Hi, the machine builders who buy our low size 30 profile rail need a flanged ball carriage for it, usually four under one machine slide. We expect 50,000 a year. The table side has to follow ISO 12090-1, flange block 30: top 42 mm above the rail's base, 90 wide, four M10 holes at 72 x 52 and two more at 44 on the centre line. One long side locates against a 5 mm deep shoulder in the table, and some builders screw up from below with M8. The rail is fixed. It is 23.5 high, 28 wide at its foot, 26 above that and 18.2 at the waist. Each flank has two ground tracks for 5.5 mm balls, with 45 degree contact and ball centres 13 mm off the middle, 11 and 19 mm up. Beds have shoulders up to 5 mm high beside the rail.

We want 25 kN dynamic and 45 kN static, with lifting, side and tipping loads taken too. It should run at 3 m/s and up to 80 °C, among chips and oil. Keep it under 115 mm along the rail with everything on, and under 1.4 kg. Greased, it should push along by hand with less than 20 N. Fitters put it on the rail straight from the box and take it off for service, and no ball may drop out. An M6 grease nipple must fit at either end or either side, and a gun at 10 bar must reach every track.

Aim for 25 euros to make, packed. We're a linear guide maker with our own steel and plastics shops, but our saw can't cut profile bar into pieces this short. Assembly is by hand, so nothing in the ball path may go in the wrong way round unnoticed.

# The design

## What the rail and table leave open

The rail fixes the ball, the rows and the contact angle. The standard fixes the top. I can choose the length, the way back for the balls, the ends and the sealing.

Downward load runs through the two lower rows, lifting load through the upper two, side load through both rows of one flank. A tipping load is shared by opposed rows. With 13 balls in a row, 45 kN static puts 45,000 / (2 x 13 x cos 45°) = 2,450 N on each ball. That calls for hardened, ground steel in one piece from table to raceway.

## Length and the way back

| Choice | Option | Result |
|---|---|---|
| Steel length | 66 mm, 12 balls a row | Only 1.3 mm of steel outside the countersinks of the outer M10 holes |
| | **72 mm, 13 balls a row** | 4.3 mm there; about 28 kN dynamic, 52 kN static by ISO 14728 |
| | 84 mm, 15 balls a row | Adds 12 mm x 1,800 mm² of steel, 0.17 kg, and leaves next to nothing of the mass and length limits |
| Ball return | Plastic tubes outside the legs | A tube with 1 mm walls is 7.9 wide and leaves 4.8 mm of steel behind the raceway beside the M8 heads |
| | **Bores inside the legs** | Keeps the full 12.7 mm there, with a 5.9 bore in it |

There the thin leg would be over ten times as flexible, so the returns are drilled in the steel.

The ball forces also push the legs apart. At 45 kN each leg takes 22.5 kN upward and 22.5 kN outward. If the table pressed only on the middle land, the roof would see 22.5 kN x (14.9 + 20.3) mm = 790 Nm. Its section is 17.5 thick and 52 wide beside the two centre holes, so bending and tension make about 320 MPa. Lifting by the outer screws alone gives about 340 MPa. The steel's core yields near 600 MPa. These sums leave out the notches at the channel's 1 mm corner radii and the centre holes, and fatigue at 25 kN. Both must be worked out before release; if the stress is too high, the corners need a larger radius.

The raceways have a radius of 0.52 ball diameters. Each falls away by 0.03 over its last 5.5 mm, so a ball takes up its load gradually.

## Turning the balls round

Each ball turns on a radius of 5 mm from the raceway, 13 mm off centre, to the return at 23 mm. Measured from ball to ball, a circuit is about 173.7 mm long. Thirty-one balls take 170.5 mm, and a 32nd wouldn't fit.

At 3 m/s the balls move at 1.5 m/s. A 0.68 g ball then presses on the turn with 0.00068 x 1.5² / 0.005 = 0.3 N, so glass-filled polyamide is strong enough; its wear is part of the 3 m/s test.

A closed half-ring can't be pulled from a mould. The end piece therefore holds the outer halves of the turns, open toward the steel, and a separate guide holds the inner halves. The guide reaches 8 mm above the middle of the rows and 7 mm below. Upside down, its grooves would sit 1 mm off and strike the balls already laid in, so it won't seat that way. Tongues on the end piece reach into the rail's hollow and lift the balls off the track.

The end piece is 12.7 thick: 7.95 for the turn, 2.25 of wall and 2.5 for the wiper's seat. Two pegs, 2.4 in 2.5 holes, line the turns up with the returns.

## Holding the balls without a rail

The mouth of a bare raceway is 5.6 wide, so a 5.5 ball would fall out. Two wires a side would hold the balls, but 25 euros leaves little for handwork, and one bar between the rows does both in one piece. It narrows each mouth to 4.5.

For the box I add a plastic dummy rail, 158 long. The fitter butts it against the steel rail and pushes the carriage across.

## Clamping plastic with a screw that stays tight

An M4 at 1.8 Nm pulls about 1.8 / (0.2 x 0.004) = 2,250 N. A 7 mm collar round a 5.6 hole would press that into the plastic at 160 MPa, and the plastic would creep.

So the screw has a shoulder that seats on the steel. Its collar flattens six moulded ribs by 0.3, which holds the end piece and takes up scatter in the mouldings. The head is tapped M3 for the wiper plate, so wipers can be changed without opening the ball circuits.

## Chips out, grease in

A steel plate clears the rail by more than 1 mm and pushes chips away. A rubber wiper behind it presses 0.2 on the rail. Side seals close the gaps beneath and run from wiper to wiper. NBR suits the oil and the temperature.

All six M6 ports feed the centre of their end piece first. Two like ducts lead from there to the guides, and each guide feeds both its rows.

## Materials and processes

| Piece | Material | Process and what it asks |
|---|---|---|
| Body | 16MnCr5 | Drop forged, as the saw can't cut it; milled, carburised in the channel, ground. Sloped flanks stay as forged |
| End piece, 2 | PA6-GF30 | Injection moulded; turns and ducts open to the back, coring to the front, slides for side ports |
| Turn guide, 4; ball retainer, 2 | PA6-GF30 | Injection moulded, plain parting |
| Wiper, 2; side seal, 2 | NBR | Moulded, parted away from the lip |
| Wiper plate, 2 | Stainless 304, 1 mm | Stamped in one stroke, tumbled |
| End screw, 4 | C10C | Cold headed, thread rolled, tapped, zinc plated |
| Dummy rail | PP | Injection moulded with two slides |

Bought: 124 balls in a size class chosen for each body, four M3 x 6 button screws and six M6 x 6 set screws.

## Assembly

1. Lay balls in the turns of the first end piece, push in its guides and screw it on.
2. Insert the retainers, then the balls of the body, held by grease and a mandrel.
3. Fill the second end piece in the same way and screw it on.
4. Press in the side seals and hook their ends.
5. Fit plugs, wipers and plates, run the carriage on a master rail, then push in the dummy rail.

## Check against the brief

| Target | Verdict |
|---|---|
| Flange block 30, 5 mm table shoulder | Met: 42 high, 90 wide, holes as asked; the side step starts 6.4 below the top |
| M8 from below | Met at the four outer holes: passes the M10 core; reliefs of radius 9 for the heads |
| 5 mm bed shoulder | Met: lowest point at 6.0 |
| Under 115 mm | Met: 102.7 over the screw heads, with the nipple at a side; at one end it has 13.9 in front of the plate and takes about 10.5 |
| Under 1.4 kg | Met: 1.2 kg |
| 25 / 45 kN, all directions | To be tested; calculated 28 / 52 kN |
| 3 m/s, 80 °C, chips and oil | To be tested |
| Push under 20 N | To be tested; estimate 5 to 15 N |
| No ball drops out | To be tested; gap 4.5 against 5.5 |
| M6 nipple at ends and sides | Met: six ports, threaded M6 and 8 deep for a nipple's 5.5 |
| 10 bar reaches every track | To be tested |
| Ball path can't be misassembled unnoticed | Met: an upside-down guide strikes the balls; a reversed retainer blocks them |
| 25 euros | Not costed. One end piece and one guide serve every position, and the ends are moulded; forging, grinding and handwork must be priced at 50,000 a year before release |

Weak spots:
- Rails 26 high don't fit under the 24.5 roof.
- The ducts seal only by plastic lying on steel. This stays open: if they leak at 10 bar after time at 80 °C, the end piece needs a gasket.
- A wiper can be fitted back to front, so the fitter must look for its lip until the wiper gets a shape that fits one way only.
- Heavy chips need bellows on the machine. The builders have yet to be asked what chips they make and whether they can fit bellows.
- A worn carriage is replaced whole.

design.py (build123d, millimetres) builds the pieces and their assembly, and ends with product, the parts list, where each made piece names the folder of its shop programs. Its other words: bodies: what moves as one, the first standing still; joints: a tree, each at 0 in the pose drawn; holds_by: the pair that keeps a setting, or hand, or load; order: each copy with the way it comes from, and how far; show: about six seconds of the product at work; comes_out: pulls right out; part_of: the larger machine; yearly: how many are made in a year; spec: the ratings, loads, sizes and flows of such a product.

FILE: design.py
"""Flanged four-row recirculating ball carriage, size 30, on its plastic dummy rail."""
import math

from build123d import *


# X runs along the rail, Z is measured from the rail's foot. Pairs are (y, z) in the section.
# Top face: flange block 30, ISO 12090-1
HEIGHT, WIDTH, LENGTH = 42, 90, 72
BOLT_D, BOLT_PITCH, BOLT_X, BOLT_Y, MID_BOLT_X, BOLT_SINK = 10, 1.5, 26, 36, 22, 11.4
BOLT_CORE, MID_THREAD, MID_DEPTH = 8.5, 12, 14.3  # blind centre holes
LOWER_SINK = 10.2  # leaves a seat for the head of an M8 socket screw from below
BOLTS = [(i * BOLT_X, j * BOLT_Y) for i, j in ((1, 1), (-1, 1), (-1, -1), (1, -1))]
MID_BOLTS = [(MID_BOLT_X, 0), (-MID_BOLT_X, 0)]

# Body
RECESS_Y, RECESS_W, RECESS, ROOT_R = 18.25, 17.5, 0.8, 1
EDGE_BREAK, END_BREAK = 1, 0.5
DATUM_Z, DATUM_STEP = 35.6, 0.5  # the datum edge is on -Y
FLANGE_Z, SLOPE_Z, LEG_Z, SOLE_Y, LEG_Y = 30, 28, 6.5, 28, 30
RELIEF_R, RELIEF_Y = 9, 37.5  # room for M8 socket screws from below
CHANNEL_Y, CHANNEL_Z = 13.4, 24.5
POINT_ANGLE, MOUTH = 140, 0.3  # drill points and lead-in chamfers

# The steel rail that it runs on: this family's own low rail 30, 28 wide at its foot, with one hollow in each flank.
# Other makes' rails 30 are 26 high and don't pass under the wiper plate.
RAIL_W, RAIL_H, RAIL_HEAD, RAIL_WAIST, RAIL_BREAK = 28, 23.5, 13, 9.1, 0.8
RAIL_ARC = (15, 80)  # where its raceways begin and end, from the level of their row

# With 13 loaded balls a row, ISO 14728 gives 52 kN static and 28 kN dynamic on the steel rail.
# Ball circuits, 45 degree contact in O arrangement
BALL_D, BALLS, BALL_STEP = 5.5, 31, 68  # balls in a circuit; degrees from ball to ball in a turn
ROW_Y, ROW_MID, ROW_PITCH, CONTACT = 13, 15, 8, 45
ROWS = (ROW_MID - ROW_PITCH / 2, ROW_MID + ROW_PITCH / 2)
GROOVE_R = 0.52 * BALL_D
RUN_IN = 0.03  # a ball's squeeze at 28 kN: each raceway falls away by this over its last ball
RACEWAY = [(GROOVE_R + RUN_IN, -LENGTH / 2), (GROOVE_R, BALL_D - LENGTH / 2), (GROOVE_R, LENGTH / 2 - BALL_D), (GROOVE_R + RUN_IN, LENGTH / 2)]
RETURN_D, TURN_R = 5.9, 5
TURN_Y, RETURN_Y = ROW_Y + TURN_R, ROW_Y + 2 * TURN_R
RETURNS = [(side * RETURN_Y, z) for side in (1, -1) for z in ROWS]

# End piece
END_W, END_T, END_Z0, END_Z1, END_R, FRONT_R, DRAFT = 58.5, 12.7, 6, 41, 0.8, 0.5, 1
NOTCH_W, NOTCH_DEEP = 7.5, 4
SCREW_Y, SCREW_Z = 24.5, 27.3
SCREWS = [(SCREW_Y, SCREW_Z), (-SCREW_Y, SCREW_Z)]
PORT_D, PORT_CORE, PORT_Z, SIDE_PORT_X, SIDE_PORT_Z = 6, 5, 30.5, 6.3, 35.3  # M6 ports for a grease nipple, 7 of entry
PORT_THREAD, BOSS_D, PLUG_L, FRONT_SUNK, SIDE_SUNK = 8, 12, 6, 0.5, 0.3
END_GAP, GAP_DRAFT, WALL = 0.3, 0.6, 2
TONGUE_X, TONGUE_Z = 3.6, 0.4  # from here, beyond the row's level, the tongue's edge slants away at 45 degrees
PEG_D, PEG_L, PEG_Y, PEG_HOLE = 2.5, 4.5, 27, 5
PEGS = [(PEG_Y, ROW_MID), (-PEG_Y, ROW_MID)]
DUCT_W, DUCT_DEEP, DUCT_Z, WELL_Y, WELL_Z, WELL_DEEP, WELL_L = 2, 1.2, 28.5, 19.4, 37.5, 9, 3
CORE_W, CORE_Z, CORE_H, CORE_DEEP, LEG_CORE_Y, LEG_CORE_DEEP, TURN_WALL = 30.5, 27.8, 6.7, 9.5, 21.2, 7.5, 1.5
CORE_PIN_D, CORE_PIN_Y, CORE_PIN_DEEP = 2.8, 12.7, 6
PLAY, FIT = 0.2, 0.05  # between mouldings; on a tab, and each side of a peg

# Turn guide and ball retainer
GUIDE_R, GUIDE_TOP, GUIDE_GRIP = 3.3, 8, 0.04  # tight at both ends, so that it stays in while the end piece is fitted
GUIDE_FOOT = (ROW_PITCH + RETURN_D) / 2 + GUIDE_GRIP
OIL_W, OIL_DEEP, OUTLET_W = 1.4, 0.9, 1
BAR_BACK, BAR_H, BAR_GAP = 9.4, 7.6, 0.15
TAB_Y, TAB_W, TAB_T, TAB_L, TAB_TIP = 11.4, 2.4, 1, 2, 1

WIPER_W, WIPER_Z0, WIPER_Z, WIPER_SEAT, WIPER_T = 39, 6.1, 26.3, 2.5, 2.7
LIP_L, LIP_T, LIP_ROOT, LIP_GROOVE, LIP_PRESS = 1.5, 0.5, 1.2, 0.3, 0.2
BEAD_W, BEAD_H, BEAD_DRAFT, BEAD_Y, BEAD_Z = 0.6, 0.7, 8, 18.7, 26

# Side seal
SEAL_T, SEAL_Y, SEAL_Z, SEAL_PRESS, SEAL_LIP, SEAL_ROOT = 1, WIPER_W / 2, 7.1, 0.15, 0.65, 0.5
SLOT_W, SLOT_DEEP, RIB_W, RIB_H, RIB_GRIP = 2.5, 2.4, 2, 1.7, 0.3
LUG_W, LUG_NECK, LUG_H, LUG_L = 2.6, 1.4, 1.4, 2

# Wiper plate: the right half of its outline as (y, z, corner radius)
PLATE_T, PLATE_Y, PLATE_Z0, PLATE_Z1, PLATE_PORT, PLATE_HOLE = 1, 27.7, 6.1, 36.6, 6.6, 3.4
PLATE_CUT_Y, PLATE_WAIST, PLATE_CUT_Z, PLATE_TOE, CREST_Y, CREST, EAR, EAR_H = 14.3, 10.9, 24.8, 1.2, 17, 0.3, 0.4, 4
PLATE_HALF = [(PLATE_CUT_Y - 1.6, PLATE_CUT_Z, 1), (PLATE_CUT_Y, PLATE_CUT_Z - 1.6, 1), (PLATE_CUT_Y, ROWS[1] + 2, 0.8),
              (PLATE_WAIST, ROWS[1], 2), (PLATE_WAIST, ROWS[0], 2), (PLATE_CUT_Y, ROWS[0] - 2, 0.8),
              (PLATE_CUT_Y, PLATE_Z0 + PLATE_TOE, 0.8), (PLATE_CUT_Y + PLATE_TOE, PLATE_Z0, 0.8), (PLATE_Y, PLATE_Z0, 0.8),
              (PLATE_Y, SCREW_Z - EAR_H - 1.5, 2), (PLATE_Y + EAR, SCREW_Z - EAR_H, 2), (PLATE_Y + EAR, SCREW_Z + EAR_H, 2),
              (PLATE_Y, SCREW_Z + EAR_H + 1.5, 2), (PLATE_Y, PLATE_Z1 - CREST, 1), (CREST_Y + 1, PLATE_Z1 - CREST, 1), (CREST_Y, PLATE_Z1, 1)]
PLATE_OUTLINE = PLATE_HALF + [(-y, z, r) for y, z, r in reversed(PLATE_HALF)]

# End screw: a collared hexagon head, tapped for the plate screw (0.6 Nm). Its shoulder seats on the steel: 1.8 Nm, by a nut driver 7 across.
HEX_AF, COLLAR_D, COLLAR_T = 5, 7, 0.7
HEAD_SUNK = 0.05  # under the end piece's front
SHOULDER_D, SHOULDER_L, SCREW_D, SCREW_L, SCREW_HOLE = 5.3, END_T - NOTCH_DEEP - HEAD_SUNK, 4, 15, 5.6
CRUSH_RIBS, CRUSH_H, CRUSH_ROOT, CRUSH_TIP = 6, 0.9, 1.1, 0.2  # the collar clamps the end piece through these ribs
CRUSH = 0.3  # by this it flattens them, which takes up the scatter of shoulder and moulding
SEAT_X = SHOULDER_L + CRUSH - CRUSH_H
SCREW_PITCH, SCREW_CORE, SCREW_THREAD, SCREW_DEPTH = 0.7, 3.3, 9, 11  # M4 into the body
NECK_D, NECK_L, NECK_BORE, NECK_DEEP = SCREW_D - 0.65 * SCREW_PITCH, 1, 4.2, 1.2  # the thread's run-out and its room in the body
BUTTON_D, BUTTON_L, BUTTON_CORE, BUTTON_THREAD, BUTTON_DEPTH = 3, 6, 2.5, 6.7, 8

# Dummy rail, on the foot and the ball tracks of rail 30: the right half of its section, of its trough and of its hollow
DUMMY_L, DUMMY_H, DUMMY_WAIST, DUMMY_HEAD, DUMMY_RIDGE, DUMMY_FOOT = 158, 22, 8.3, 10.6, 12.2, 5.5
TROUGH_L, TROUGH_Z, TROUGH_R = 153, 17.5, 0.5
DUMMY_HALF = [(RAIL_W / 2, 0), (RAIL_W / 2, DUMMY_FOOT), (DUMMY_RIDGE - 0.6, 6.2), (DUMMY_RIDGE - 0.6, 7), (DUMMY_RIDGE, 7.6),
              (DUMMY_RIDGE, 8.6), (DUMMY_WAIST, 11.6), (DUMMY_WAIST, 18.4), (DUMMY_HEAD, 20.4), (DUMMY_HEAD, DUMMY_H - 0.5),
              (DUMMY_HEAD - 0.5, DUMMY_H)]
TROUGH_HALF = [(6.5, TROUGH_Z), (6.6, 20.6), (9.2, DUMMY_H)]
HOLLOW_HALF = [(12, 0), (11.9, 3.8), (9.7, 4.8), (9.6, 7.2), (6.4, 10.5), (6.3, TROUGH_Z - WALL)]

ENDS = [Rot(0, 0, turn) * Pos(LENGTH / 2, 0, 0) for turn in (180, 0)]
ON_BASE = (Align.CENTER, Align.MIN)
UP = (Align.CENTER, Align.CENTER, Align.MIN)
DOWN = (Align.CENTER, Align.CENTER, Align.MAX)


def both_sides(half):
    return half + [(-y, z) for y, z in reversed(half)]


def groove_centres(way):
    """Centres of four grooves that touch the balls at the contact angle: way is 1 in the body, -1 in the rail."""
    off, a = way * (GROOVE_R - BALL_D / 2), math.radians(CONTACT)
    return [(side * (ROW_Y - off * math.cos(a)), z + up * off * math.sin(a)) for side in (1, -1) for z, up in zip(ROWS, (-1, 1))]


def rail_outline(gap):
    """The section of rail 30 above its foot, grown by gap. Between the raceways it falls away, which leaves room for the tongues."""
    (y, low), (_, high) = groove_centres(-1)[:2]
    (y0, z0), (y1, z1) = ((y - GROOVE_R * math.cos(a), GROOVE_R * math.sin(a)) for a in map(math.radians, RAIL_ARC))
    shoulder = z1 + (RAIL_HEAD - y1) / math.tan(math.radians(RAIL_ARC[1]))
    with BuildSketch() as outline:
        with BuildLine():
            Polyline((0, 0), (RAIL_HEAD, 0), (RAIL_HEAD, low - shoulder), (y1, low - z1))
            RadiusArc((y1, low - z1), (y0, low - z0), GROOVE_R)
            Polyline((y0, low - z0), (RAIL_WAIST, ROWS[0]), (RAIL_WAIST, ROWS[1]), (y0, high + z0))
            RadiusArc((y0, high + z0), (y1, high + z1), GROOVE_R)
            Polyline((y1, high + z1), (RAIL_HEAD, high + shoulder), (RAIL_HEAD, RAIL_H - RAIL_BREAK), (RAIL_HEAD - RAIL_BREAK, RAIL_H), (0, RAIL_H))
            mirror(about=Plane.YZ)
        make_face()
        offset(amount=gap, kind=Kind.INTERSECTION)
    return outline.sketch


def round_rail(*stations):
    """The room round the rail, through stations (x, gap)."""
    with BuildPart() as room:
        for x, gap in stations:
            with BuildSketch(Plane.YZ.offset(x)):
                add(rail_outline(gap))
        loft(ruled=True)
    return room.part


def drilled(d, depth):
    """A blind hole with its drill point, from z = 0 down."""
    with BuildPart() as hole:
        Cylinder(d / 2, depth, align=DOWN)
        with Locations((0, 0, -depth)):
            Cone(0, d / 2, d / 2 / math.tan(math.radians(POINT_ANGLE / 2)), align=DOWN)
    return hole.part


def make_body():
    flank = WIDTH / 2 - DATUM_STEP
    with BuildPart() as body:
        with BuildSketch(Plane.YZ):
            Polygon(*both_sides([(SOLE_Y, LEG_Z), (flank, SLOPE_Z), (WIDTH / 2, SLOPE_Z), (WIDTH / 2, HEIGHT - EDGE_BREAK),
                                 (WIDTH / 2 - EDGE_BREAK, HEIGHT)]), align=None)
            # the step that leaves the datum edge standing, and the two recesses between the lands
            with Locations((flank + RECESS_W / 2, 0), (-flank - RECESS_W / 2, 0)):
                RectangleRounded(RECESS_W, DATUM_Z, ROOT_R, align=ON_BASE, mode=Mode.SUBTRACT)
            with Locations((RECESS_Y, HEIGHT - RECESS), (-RECESS_Y, HEIGHT - RECESS)):
                RectangleRounded(RECESS_W, RECESS_W, ROOT_R, align=ON_BASE, mode=Mode.SUBTRACT)
            # seat of the side seals, and the channel for rail 30
            RectangleRounded(2 * (SEAL_Y + ROOT_R), SEAL_Z, ROOT_R, align=ON_BASE, mode=Mode.SUBTRACT)
            RectangleRounded(2 * CHANNEL_Y, CHANNEL_Z, ROOT_R, align=ON_BASE, mode=Mode.SUBTRACT)
        extrude(amount=LENGTH / 2, both=True)
        with BuildPart(mode=Mode.INTERSECT) as envelope:
            Box(LENGTH, WIDTH, HEIGHT, align=UP)
            chamfer(envelope.edges() - envelope.edges().filter_by(Axis.X), END_BREAK)
        # four raceways with their run-ins
        for y, z in groove_centres(1):
            with BuildSketch(Plane.XY.offset(z)):
                Polygon((-LENGTH / 2, y), *[(x, y + r) for r, x in RACEWAY], (LENGTH / 2, y), align=None)
            revolve(axis=Axis((0, y, z), (1, 0, 0)), mode=Mode.SUBTRACT)
        # reliefs under the flange's corners
        with BuildPart(mode=Mode.SUBTRACT) as relief:
            with BuildSketch():
                with Locations((BOLT_X, LEG_Y), (BOLT_X - RELIEF_R, RELIEF_Y)):
                    Rectangle(4 * RELIEF_R, 4 * RELIEF_R, align=Align.MIN)
                with Locations((BOLT_X, RELIEF_Y)):
                    Circle(RELIEF_R)
            extrude(amount=FLANGE_Z)
            fillet(relief.edges().group_by(Axis.Z)[-1], ROOT_R)
            mirror(about=Plane.XZ)
            mirror(about=Plane.YZ)
        # slots for the side seals
        with BuildSketch(Plane.YZ):
            with Locations((TURN_Y, SEAL_Z), (-TURN_Y, SEAL_Z)):
                SlotOverall(2 * SLOT_DEEP, SLOT_W, rotation=90)
        extrude(amount=LENGTH / 2, both=True, mode=Mode.SUBTRACT)
        # fixing holes
        with Locations(Plane.XY.offset(HEIGHT)):
            with Locations(*BOLTS):
                CounterSinkHole(BOLT_D / 2, BOLT_SINK / 2, HEIGHT - FLANGE_Z, 90)
            with Locations(*MID_BOLTS):
                CounterSinkHole(BOLT_D / 2, BOLT_SINK / 2, MID_THREAD, 90)
                add(drilled(BOLT_CORE, MID_DEPTH), mode=Mode.SUBTRACT)
        # their countersinks from below
        with Locations(*[(x, y, FLANGE_Z) for x, y in BOLTS]):
            Cone(LOWER_SINK / 2, 0, LOWER_SINK / 2, align=UP, mode=Mode.SUBTRACT)
        # in each end face: returns, raceway lead-ins, screw holes and peg holes
        with Locations(*[end * Plane.YZ.location for end in ENDS]):
            with Locations(*RETURNS):
                CounterSinkHole(RETURN_D / 2, RETURN_D / 2 + MOUTH, LENGTH / 2, 90)
            with Locations(*groove_centres(1)):
                Cone(0, GROOVE_R + MOUTH, GROOVE_R + MOUTH, align=DOWN, mode=Mode.SUBTRACT)
            with Locations(*SCREWS):
                add(drilled(NECK_BORE, NECK_DEEP), mode=Mode.SUBTRACT)
                Hole(SCREW_D / 2, SCREW_THREAD)
                add(drilled(SCREW_CORE, SCREW_DEPTH), mode=Mode.SUBTRACT)
            with Locations(*PEGS):
                add(drilled(PEG_D, PEG_HOLE), mode=Mode.SUBTRACT)
    return body.part


def seal_rebate():
    """Under the end piece, for both side seals."""
    with BuildPart() as rebate:
        with BuildSketch(Plane.YZ):
            Rectangle(2 * SEAL_Y, 2 * SEAL_Z)
        extrude(amount=END_T - WIPER_SEAT, taper=GAP_DRAFT)
    return rebate.part


def seal_lug():
    """A dovetail on top of the side seal, about the middle of its rib. It ends at X = 0, the floor of the wiper's seat."""
    with BuildPart() as lug:
        with BuildSketch(Plane.YZ):
            Polygon(*both_sides([(LUG_NECK / 2, -PLAY), (LUG_NECK / 2, 0), (LUG_W / 2, LUG_H)]), align=None)
        extrude(amount=LUG_L, dir=(-1, 0, 0))
    return lug.part


def crush_rib():
    """As moulded, from the end screw's axis to the wall of its seat."""
    with BuildPart() as rib:
        with BuildSketch(Plane.YZ):
            Polygon(*both_sides([(CRUSH_ROOT / 2, 0), (CRUSH_TIP / 2, CRUSH_H)]), align=None)
        extrude(amount=NOTCH_W / 2)
    return rib.part


def make_end_piece(port=PORT_D):
    """X = 0 lies on the body. port is the bore of the three grease ports: PORT_CORE before they are tapped."""
    back, front = Plane.YZ, Plane.YZ.offset(END_T)
    seat = Plane.YZ.offset(SEAT_X) * Pos(SCREW_Y, SCREW_Z)
    turn_axis = Axis((0, TURN_Y, 0), (0, 0, 1))
    with BuildPart() as end:
        with BuildSketch(back):
            with Locations((0, END_Z0)):
                RectangleRounded(END_W, END_Z1 - END_Z0, END_R, align=ON_BASE)
        extrude(amount=END_T, taper=DRAFT)
        fillet(end.edges().group_by(Axis.X)[-1], FRONT_R)
        # opening for rail 30, and the seats of side seals and wiper
        add(round_rail((0, END_GAP), (END_T, END_GAP - END_T * math.tan(math.radians(GAP_DRAFT)))), mode=Mode.SUBTRACT)
        add(seal_rebate(), mode=Mode.SUBTRACT)
        with BuildSketch(front):
            RectangleRounded(WIPER_W, WIPER_Z, WALL, align=ON_BASE)
        extrude(amount=-WIPER_SEAT, mode=Mode.SUBTRACT)
        # coring of the bridge beside the front port's boss; it opens to the front, away from the ducts
        with BuildSketch(front) as coring:
            with Locations((0, CORE_Z)):
                Rectangle(CORE_W, CORE_H, align=ON_BASE)
            with Locations((0, PORT_Z)):
                Circle(BOSS_D / 2, mode=Mode.SUBTRACT)
            fillet(coring.vertices(), WALL / 2)
        extrude(amount=-CORE_DEEP, taper=DRAFT, mode=Mode.SUBTRACT)
        # a gallery joins both side ports, so that every port feeds the centre line first
        with BuildSketch(back):
            with Locations((0, WELL_Z)):
                SlotCenterToCenter(2 * WELL_Y, DUCT_W)
            with Locations((WELL_Y, WELL_Z - WELL_L / 2), (-WELL_Y, WELL_Z - WELL_L / 2)):
                SlotCenterToCenter(WELL_L, DUCT_W, rotation=90)
        extrude(amount=WELL_DEEP, taper=DRAFT, mode=Mode.SUBTRACT)
        # front port
        with Locations(front * Pos(0, PORT_Z)):
            Hole(port / 2, PORT_THREAD)
        with BuildSketch(front.offset(-PORT_THREAD)):
            with Locations((0, PORT_Z)):
                Circle(PORT_CORE / 2)
        extrude(amount=PORT_THREAD - END_T, taper=-DRAFT, mode=Mode.SUBTRACT)
        # the hollows of one side, mirrored
        with BuildPart(mode=Mode.SUBTRACT):
            # notch for the end screw's head
            with BuildSketch(front):
                with Locations((SCREW_Y + NOTCH_W / 2, SCREW_Z)):
                    SlotCenterToCenter(NOTCH_W, NOTCH_W)
            extrude(amount=-NOTCH_DEEP, taper=DRAFT)
            # the collar's sunk seat with its crush ribs, and the screw's hole
            with BuildSketch(front * Pos(SCREW_Y, SCREW_Z)):
                Circle(NOTCH_W / 2)
            extrude(amount=SEAT_X - END_T, taper=DRAFT)
            with Locations(seat):
                with PolarLocations(0, CRUSH_RIBS):
                    add(crush_rib(), mode=Mode.SUBTRACT)
                Cylinder(SCREW_HOLE / 2, NOTCH_DEEP, align=UP)
            with BuildSketch(seat):
                Circle(SCREW_HOLE / 2)
            extrude(amount=-SEAT_X, taper=-DRAFT)
            # two outer turns and the turn guide's pocket; each turn runs out into the rail's hollow as a tongue
            with BuildSketch(Plane.YZ):
                with Locations(*[(RETURN_Y, z) for z in ROWS]):
                    Circle(RETURN_D / 2)
                    Rectangle(TURN_R, RETURN_D, align=(Align.MAX, Align.CENTER))
                with Locations((TURN_Y, ROW_MID - GUIDE_FOOT + GUIDE_GRIP)):
                    Rectangle(GUIDE_R, GUIDE_FOOT + GUIDE_TOP - 2 * GUIDE_GRIP, align=Align.MIN)
            revolve(axis=turn_axis, revolution_arc=-180)
            # over the rail's raceway, where no ball bears on it, the tongue is cut back to a blunt edge
            for z, up in zip(ROWS, (-1, 1)):
                with BuildPart():
                    with BuildSketch(Plane.XZ):
                        Polygon((0, z + up * TONGUE_Z), (TONGUE_X, z + up * TONGUE_Z), (TONGUE_X + TURN_R, z + up * (TONGUE_Z + TURN_R)),
                                (0, z + up * TURN_R), align=None)
                    extrude(amount=TURN_Y, dir=(0, 1, 0))
                    with Locations(back * Pos(ROW_Y, z)):
                        Cylinder(RETURN_D / 2, END_T, align=UP, mode=Mode.INTERSECT)
            # pockets for the retainer's tab and the side seal's lug
            with Locations(back * Pos(TAB_Y, ROW_MID)):
                Box(TAB_W + FIT, TAB_T + FIT, TAB_L + TAB_TIP + PLAY, align=UP)
            with Locations((END_T - WIPER_SEAT, TURN_Y, SEAL_Z)):
                add(seal_lug())
            # grease ducts from the gallery past the front port and on to the turn guide, with a well that cores the corner
            with BuildSketch(back):
                for a, b in (((0, WELL_Z), (0, DUCT_Z)), ((0, DUCT_Z), (TURN_Y, DUCT_Z)), ((TURN_Y, DUCT_Z), (TURN_Y, ROW_MID + GUIDE_TOP))):
                    SlotArc(Edge.make_line(a, b), DUCT_W)
                with Locations((TURN_Y, ROW_MID + GUIDE_TOP)):  # a bowl that clears the guide's gate
                    Circle(DUCT_W)
            extrude(amount=DUCT_DEEP)
            with BuildSketch(back):
                SlotArc(Edge.make_line((TURN_Y, DUCT_Z), (TURN_Y, DUCT_Z - WELL_L)), DUCT_W)
            extrude(amount=WELL_DEEP, taper=DRAFT)
            # side port
            with Locations(Plane.XZ.offset(-END_W / 2) * Pos(SIDE_PORT_X, SIDE_PORT_Z)):
                Cylinder(PORT_CORE / 2, END_W / 2 - WELL_Y, align=UP)
                Cylinder(port / 2, PORT_THREAD, align=UP)
            # coring of the leg, which follows the turns
            with BuildSketch(front * Pos(CORE_PIN_Y, ROW_MID)):
                Circle(CORE_PIN_D / 2)
            extrude(amount=-CORE_PIN_DEEP, taper=DRAFT)
            with BuildPart():
                with BuildSketch(front):
                    with Locations((LEG_CORE_Y, ROW_MID)):
                        RectangleRounded(END_W / 2 - WALL - LEG_CORE_Y, ROW_PITCH + RETURN_D, WALL / 2, align=(Align.MIN, Align.CENTER))
                extrude(amount=-LEG_CORE_DEEP, taper=DRAFT)
                with Locations((0, TURN_Y)):
                    Cylinder(TURN_R + RETURN_D / 2 + TURN_WALL, END_Z1, align=UP, mode=Mode.SUBTRACT)
            mirror(about=Plane.XZ)
        # pegs that line the turns up with the returns; they enter before the retainers' tabs
        with Locations(*[back * Pos(*peg) for peg in PEGS]):
            Cylinder(PEG_D / 2 - FIT, PEG_L, align=DOWN)
        chamfer(end.edges().group_by(Axis.X)[0], END_BREAK)
    return end.part


def guide_ducts():
    """Grease runs down the guide's back to midway between the rows, and from there by four like ways into both turns."""
    with BuildPart() as ducts:
        with BuildSketch(Plane.YZ):
            Rectangle(OIL_W, GUIDE_TOP, align=ON_BASE)
            Rectangle(2 * GUIDE_R, OIL_W)
            with Locations((GUIDE_R, 0), (-GUIDE_R, 0)):
                Rectangle(2 * OUTLET_W, ROW_PITCH)
        extrude(amount=OIL_DEEP)
    return ducts.part


def make_turn_guide():
    """The inner halves of two turns. Its flat back, X = 0, lies on the body; its taller end goes up, and it fits no other way."""
    with BuildPart() as guide:
        with BuildSketch(Plane.YZ):
            with Locations((0, -GUIDE_FOOT)):
                Rectangle(GUIDE_R, GUIDE_FOOT + GUIDE_TOP, align=Align.MIN)
            with Locations((TURN_R, ROW_PITCH / 2), (TURN_R, -ROW_PITCH / 2)):
                Circle(RETURN_D / 2, mode=Mode.SUBTRACT)
        revolve(axis=Axis.Z, revolution_arc=-180)
        add(guide_ducts(), mode=Mode.SUBTRACT)
    return guide.part


def make_retainer():
    """Lies between the two loaded rows and leaves each a gap of 4.5, so no ball drops out off the rail. Flat tabs keep it from turning."""
    back, face = BAR_BACK - TAB_Y, CHANNEL_Y - PLAY / 2 - TAB_Y
    edge = back + BAR_H / 2 * math.tan(math.radians(DRAFT))
    with BuildPart() as bar:
        with BuildSketch(Plane.YZ):
            Polygon((back, 0), (edge, -BAR_H / 2), (face, -BAR_H / 2), (face, BAR_H / 2), (edge, BAR_H / 2), align=None)
            with Locations((ROW_Y - TAB_Y, ROW_PITCH / 2), (ROW_Y - TAB_Y, -ROW_PITCH / 2)):
                Circle(BALL_D / 2 + BAR_GAP, mode=Mode.SUBTRACT)
        extrude(amount=LENGTH / 2 - PLAY)
        for x, size in ((0, 1), (LENGTH / 2 + TAB_L, 1), (LENGTH / 2 + TAB_L + TAB_TIP, 0.5)):
            with BuildSketch(Plane.YZ.offset(x)):
                Rectangle(size * TAB_W, size * TAB_T)
        loft(ruled=True)
        mirror(about=Plane.YZ)
    return bar.part


def make_side_seal():
    """Runs from wiper to wiper. Its rib is squeezed into the leg's slot, its lugs hook into the end pieces, and its slanted lip bends on the steel rail."""
    flank, heel, floor = RAIL_HEAD - TURN_Y, SEAL_Y - PLAY - TURN_Y, LENGTH / 2 + END_T - WIPER_SEAT
    tip, root, front = flank - SEAL_PRESS, flank - SEAL_PRESS + SEAL_LIP, floor + WIPER_SEAT
    with BuildPart() as seal:
        with BuildSketch(Plane.YZ):
            Polygon((heel, -SEAL_T), (heel, 0), (root, 0), (tip, -SEAL_LIP), (tip, -SEAL_T), (root, -SEAL_ROOT), (root + LIP_GROOVE, -SEAL_T), align=None)
        extrude(amount=front)
        # the end lies against the back of the wiper and of its lip
        with BuildSketch():
            slab = front - WIPER_T + BEAD_H
            Polygon((0, heel), (0, flank - LIP_PRESS), (front - LIP_T, flank - LIP_PRESS), (slab, flank + LIP_L), (slab, heel), align=None)
        extrude(amount=-SEAL_T, mode=Mode.INTERSECT)
        with BuildSketch(Plane.YZ):
            Polygon(*both_sides([(RIB_W / 2, 0), (SLOT_W / 2 + RIB_GRIP, RIB_H / 2), (RIB_W / 2, RIB_H)]), align=None)
        extrude(amount=LENGTH / 2 - PLAY)
        with Locations((floor, 0, 0)):
            add(seal_lug())
        mirror(about=Plane.YZ)
    return seal.part


def make_wiper():
    """The plate squeezes the bead, whose crest is X = 0, into the seat. The lip slants outward and bends on the steel rail all round."""
    back = Plane.YZ.offset(BEAD_H)
    with BuildPart() as wiper:
        with BuildSketch(back):
            with Locations((0, WIPER_Z0)):
                RectangleRounded(WIPER_W, WIPER_Z - WIPER_Z0, WALL, align=ON_BASE)
        extrude(amount=WIPER_T - BEAD_H)
        # the bead's legs stand on the side seals
        with BuildSketch(back):
            RectangleRounded(2 * BEAD_Y, BEAD_Z, WALL, align=ON_BASE)
            offset(amount=-BEAD_W, mode=Mode.SUBTRACT)
            Rectangle(WIPER_W, SEAL_Z - PLAY / 2, align=ON_BASE, mode=Mode.SUBTRACT)
        extrude(amount=-BEAD_H, taper=BEAD_DRAFT)
        # the lip's back and edge, and the groove that frees its front
        add(round_rail((BEAD_H, LIP_L), (WIPER_T - LIP_T, -LIP_PRESS), (WIPER_T, -LIP_PRESS)), mode=Mode.SUBTRACT)
        with BuildPart(mode=Mode.SUBTRACT):
            add(round_rail((BEAD_H + LIP_ROOT, LIP_L + LIP_GROOVE), (WIPER_T, LIP_L + LIP_GROOVE)))
            add(round_rail((BEAD_H + LIP_ROOT, LIP_L), (WIPER_T, LIP_T - LIP_PRESS)), mode=Mode.SUBTRACT)
    return wiper.part


def make_wiper_plate():
    with BuildPart() as plate:
        with BuildSketch(Plane.YZ) as blank:
            Polygon(*[(y, z) for y, z, r in PLATE_OUTLINE], align=None)
            for y, z, r in PLATE_OUTLINE:
                fillet(blank.vertices().sort_by_distance((y, z, 0))[0], r)
            with Locations(*SCREWS):
                Circle(PLATE_HOLE / 2, mode=Mode.SUBTRACT)
            with Locations((0, PORT_Z)):
                Circle(PLATE_PORT / 2, mode=Mode.SUBTRACT)
        extrude(amount=PLATE_T)
    return plate.part


def screw_profile(shank=SCREW_D):
    """(r, z) of the end screw from its collar down to its tip."""
    return [(COLLAR_D / 2, COLLAR_T), (COLLAR_D / 2, 0), (SHOULDER_D / 2, 0), (SHOULDER_D / 2, -SHOULDER_L), (NECK_D / 2, -SHOULDER_L),
            (NECK_D / 2, PLAY - SHOULDER_L - NECK_L), (shank / 2, -SHOULDER_L - NECK_L), (shank / 2, MOUTH - SCREW_L),
            (shank / 2 - MOUTH, -SCREW_L), (0, -SCREW_L)]


def make_end_screw():
    with BuildPart() as screw:
        with BuildSketch(Plane.XZ):
            Polygon((0, COLLAR_T), *screw_profile(), align=None)
        revolve(axis=Axis.Z)
        with BuildSketch():
            RegularPolygon(HEX_AF / 2, 6, major_radius=False)
        extrude(amount=NOTCH_DEEP)
        with Locations((0, 0, NOTCH_DEEP)):
            Hole(BUTTON_D / 2, BUTTON_THREAD)
            add(drilled(BUTTON_CORE, BUTTON_DEPTH), mode=Mode.SUBTRACT)
    return screw.part


def make_plate_screw():
    """ISO 7380 M3."""
    head_r, head_h, rim, crown, key = 2.85, 1.65, 0.25, 1.2, 2
    with BuildPart() as screw:
        with BuildSketch(Plane.XZ):
            with BuildLine():
                Polyline((crown, head_h), (0, head_h), (0, -BUTTON_L), (BUTTON_D / 2, -BUTTON_L), (BUTTON_D / 2, 0), (head_r, 0), (head_r, rim))
                RadiusArc((head_r, rim), (crown, head_h), -BUTTON_D)
            make_face()
        revolve(axis=Axis.Z)
        with BuildSketch(Plane.XY.offset(head_h)):
            RegularPolygon(key / 2, 6, major_radius=False)
        extrude(amount=-key / 2, mode=Mode.SUBTRACT)
    return screw.part


def make_plug():
    """ISO 4026 M6."""
    key, socket, point = 3, 2, 0.6
    with BuildPart() as plug:
        Cylinder(PORT_D / 2, PLUG_L, align=DOWN)
        chamfer(plug.edges().filter_by(GeomType.CIRCLE), point)
        with BuildSketch():
            RegularPolygon(key / 2, 6, major_radius=False)
        extrude(amount=-socket, mode=Mode.SUBTRACT)
    return plug.part


def make_ball():
    with BuildPart() as ball:
        Sphere(BALL_D / 2)
    return ball.part


def drafted_ends(length, z=0, lean=DRAFT):
    """A block from height z up, whose end faces lean in."""
    with BuildPart() as block:
        with BuildSketch(Plane.XY.offset(z)):
            Rectangle(length, WIDTH)
        extrude(amount=DUMMY_H, taper=lean)
    return block.part


def make_dummy_rail():
    """Keeps the balls in place until the steel rail pushes it out. A web parts the trough from the hollow under it."""
    with BuildPart() as rail:
        with BuildSketch(Plane.YZ):
            Polygon(*both_sides(DUMMY_HALF), align=None)
            with Locations(*groove_centres(-1)):
                Circle(GROOVE_R + PLAY / 2, mode=Mode.SUBTRACT)
        extrude(amount=DUMMY_L / 2, both=True)
        add(drafted_ends(DUMMY_L), mode=Mode.INTERSECT)
        for half, ends in ((TROUGH_HALF, drafted_ends(TROUGH_L, TROUGH_Z, -DRAFT)), (HOLLOW_HALF, drafted_ends(DUMMY_L - 2 * WALL))):
            with BuildPart(mode=Mode.SUBTRACT):
                with BuildSketch(Plane.YZ) as room:
                    Polygon(*both_sides(half), align=None)
                    fillet([v for v in room.vertices() if PLAY < v.Y < DUMMY_H - PLAY], TROUGH_R)
                extrude(amount=DUMMY_L / 2, both=True)
                add(ends, mode=Mode.INTERSECT)
    return rail.part


def ball_places():
    """Round each circuit: along the raceway, through a turn, back along the return and through the other turn."""
    in_row = BALLS / 2 - 180 / BALL_STEP
    places = []
    for k in range(BALLS):
        back, t = divmod(k + in_row % 1 / 2, BALLS / 2)
        way, turned = -1 if back else 1, math.radians(max(t - in_row, 0) * BALL_STEP)
        x = (min(t / in_row, 1) - 0.5) * LENGTH + TURN_R * math.sin(turned)
        places.append((way * x, TURN_Y - way * TURN_R * math.cos(turned)))
    return [(x, side * y, z) for side in (-1, 1) for z in ROWS for x, y in places]


FACING = Rot(0, 90, 0)
SIDES = [Rot(0, 0, 180), Rot(0, 0, 0)]

if __name__ == "__main__":
    end_piece, guide, retainer, seal = make_end_piece(), make_turn_guide(), make_retainer(), make_side_seal()
    wiper, plate, end_screw = make_wiper(), make_wiper_plate(), make_end_screw()
    plate_screw, plug, ball = make_plate_screw(), make_plug(), make_ball()
    assembly = Compound(children=[
        Location() * make_body(),  # Body-1
        *[end * end_piece for end in ENDS],  # End piece
        *[end * Pos(0, side * TURN_Y, ROW_MID) * guide for end in ENDS for side in (1, -1)],  # Turn guide
        *[side * Pos(0, TAB_Y, ROW_MID) * retainer for side in SIDES],  # Ball retainer
        *[side * Pos(0, TURN_Y, SEAL_Z) * seal for side in SIDES],  # Side seal
        *[Pos(place) * ball for place in ball_places()],  # Ball
        *[end * Pos(SHOULDER_L, y, z) * FACING * end_screw for end in ENDS for y, z in SCREWS],  # End screw
        *[end * Pos(END_T - WIPER_T, 0, 0) * wiper for end in ENDS],  # Wiper
        *[end * Pos(END_T, 0, 0) * plate for end in ENDS],  # Wiper plate
        *[end * Pos(END_T + PLATE_T, y, z) * FACING * plate_screw for end in ENDS for y, z in SCREWS],  # Plate screw
        *[end * Pos(END_T - FRONT_SUNK, 0, PORT_Z) * FACING * plug for end in ENDS],  # Front plug
        *[end * Pos(SIDE_PORT_X, side * (END_W / 2 - SIDE_SUNK), SIDE_PORT_Z) * Rot(-90 * side, 0, 0) * plug for end in ENDS for side in (1, -1)],  # Side plug
        Location() * make_dummy_rail(),  # Dummy rail-1
    ])


def put(names, way, travel):
    return {"put": names, "from": way, "travel": travel}


def copies(name, *numbers):
    return [f"{name}-{n}" for n in numbers]


def load_balls(zone, way, travel):
    """One ball a circuit at a time, deepest first, into the near turns (-1), the body (0) or the far turns (1)."""
    xs = [x for x, y, z in ball_places()[:BALLS]]
    ks = sorted((k for k in range(BALLS) if int(2 * xs[k] / LENGTH) == zone), key=lambda k: way * xs[k])
    return [put(copies("Ball", *range(k + 1, 4 * BALLS + 1, BALLS)), [way, 0, 0], travel) for k in ks]


def end_group(n, out):
    steps = [{"put": copies("End piece", n)}, *load_balls(out, -out, 15), put(copies("Turn guide", 2 * n - 1, 2 * n), [-out, 0, 0], 15)]
    return [{"group": f"end {n}", "steps": steps}, put([f"@end {n}"], [out, 0, 0], 15), put(copies("End screw", 2 * n - 1, 2 * n), [out, 0, 0], 25)]


def end_fittings(n, out):
    return [put(copies("Front plug", n), [out, 0, 0], 12), put(copies("Side plug", 2 * n - 1), [0, out, 0], 12),
            put(copies("Side plug", 2 * n), [0, -out, 0], 12), put(copies("Wiper", n), [out, 0, 0], 10),
            put(copies("Wiper plate", n), [out, 0, 0], 10), put(copies("Plate screw", 2 * n - 1, 2 * n), [out, 0, 0], 12)]


def thread(d, pitch, start, stop, male=False):
    return {"male": male, "d": d, "pitch": pitch, "from": start, "to": stop}


GREEN = "#1fb560 plastic"
STROKE = DUMMY_L / 2 - LENGTH / 2 - END_T - PLATE_T
product = {
    "name": "Flanged four-row recirculating ball carriage, size 30",
    "yearly": 50000,
    "part_of": "linear axis of a machine",
    "pieces": {
        "Body": {"folder": "body", "material": "case-hardening steel 16MnCr5", "finish": "steel",
                 "threads": [thread(SCREW_D, SCREW_PITCH, [e * LENGTH / 2, y, z], [e * (LENGTH / 2 - SCREW_THREAD), y, z]) for e in (1, -1) for y, z in SCREWS]
                 + [thread(BOLT_D, BOLT_PITCH, [x, y, HEIGHT], [x, y, FLANGE_Z if y else HEIGHT - MID_THREAD]) for x, y in BOLTS + MID_BOLTS]},
        "End piece": {"folder": "end_piece", "material": "PA6-GF30", "finish": GREEN},
        "Turn guide": {"folder": "turn_guide", "material": "PA6-GF30", "finish": GREEN},
        "Ball retainer": {"folder": "ball_retainer", "material": "PA6-GF30", "finish": GREEN},
        "Side seal": {"folder": "side_seal", "material": "rubber NBR", "finish": "black rubber"},
        "Wiper": {"folder": "wiper", "material": "rubber NBR", "finish": "#128a48 rubber"},
        "Wiper plate": {"folder": "wiper_plate", "material": "stainless steel 304", "finish": "stainless steel"},
        # end screws go in with a strong thread locker, plate screws and plugs with a weak one that also seals
        "End screw": {"folder": "end_screw", "material": "cold-heading steel C10C", "finish": "zinc steel",
                      "threads": [thread(SCREW_D, SCREW_PITCH, [0, 0, -SCREW_L], [0, 0, -SHOULDER_L - NECK_L], True)]},
        "Dummy rail": {"folder": "dummy_rail", "material": "PP", "finish": GREEN},
        "Ball": {"bought": f"BALL {BALL_D}"},  # in a class chosen by the micron for each body, which sets the preload
        "Plate screw": {"bought": f"ISO7380 M{BUTTON_D}x{BUTTON_L}", "finish": "blackened steel"},
        "Front plug": {"bought": f"ISO4026 M{PORT_D}x{PLUG_L}", "finish": "blackened steel"},
        "Side plug": {"bought": f"ISO4026 M{PORT_D}x{PLUG_L}", "finish": "blackened steel"},
    },
    "bodies": {"rail": ["Dummy rail-1"],
               "carriage": ["Body-1", *copies("Ball", *range(1, 4 * BALLS + 1))]
               + [c for name in ("End piece", "Ball retainer", "Side seal", "Wiper", "Wiper plate", "Front plug") for c in copies(name, 1, 2)]
               + [c for name in ("Turn guide", "End screw", "Plate screw", "Side plug") for c in copies(name, 1, 2, 3, 4)]},
    # The carriage has no end stops: it runs off either end of the dummy rail onto the steel one, as far as that is long.
    # The range is where both wipers grip the dummy rail; on the steel rail the machine drives and holds it
    "joints": [{"name": "travel", "type": "slide", "on": "rail", "moves": "carriage", "at": [0, 0, ROW_MID], "axis": [1, 0, 0],
                "range": [-STROKE, STROKE], "comes_out": True, "holds_by": ["Wiper-1", "Dummy rail-1"]}],
    # grease and a mandrel of the rail's section hold balls and retainers until the second end piece is on, the side seals
    # are stretched to hook their lugs in, and a run on a master rail comes before the dummy rail
    "order": [{"put": ["Body-1"]}, *end_group(1, -1), put(copies("Ball retainer", 1, 2), [1, 0, 0], LENGTH + 10),
              *load_balls(0, 1, LENGTH + 10), *end_group(2, 1), put(copies("Side seal", 1, 2), [0, 0, -1], 10),
              *end_fittings(1, -1), *end_fittings(2, 1), put(["Dummy rail-1"], [-1, 0, 0], DUMMY_L)],
    "show": [{"move": {"travel": -STROKE}, "seconds": 1.5}, {"move": {"travel": STROKE}, "seconds": 3}, {"move": {"travel": 0}, "seconds": 1.5}],
    "spec": {"size": [DUMMY_L, WIDTH, HEIGHT], "grams": 1200,
             "work": [{"drive": "travel", "by": "hand", "out": "travel", "travel": 2 * STROKE}],
             # the dynamic rating, which holds on the steel rail: the dummy rail bears only the carriage's weight
             "loads": [{"on": "Body-1", "newtons": 28000, "way": [0, 0, -1], "at": [0, 0, HEIGHT]}],
             # from the front port and from a side port to the outlets into both rows of the far side
             "flows": [{"of": "grease", "bar": 10, "in": port, "out": [LENGTH / 2 + OIL_DEEP / 2, TURN_Y + GUIDE_R - OUTLET_W / 2, z], "bore": OIL_DEEP}
                       for port in ([LENGTH / 2 + 3, 0, PORT_Z], [LENGTH / 2 + SIDE_PORT_X, -WELL_Y, SIDE_PORT_Z])
                       for z in (ROW_MID - OIL_W, ROW_MID + OIL_W)],
             "mates": [["Body-1", "flange block 30 top"], ["Body-1", "flange block 30"]]},
}
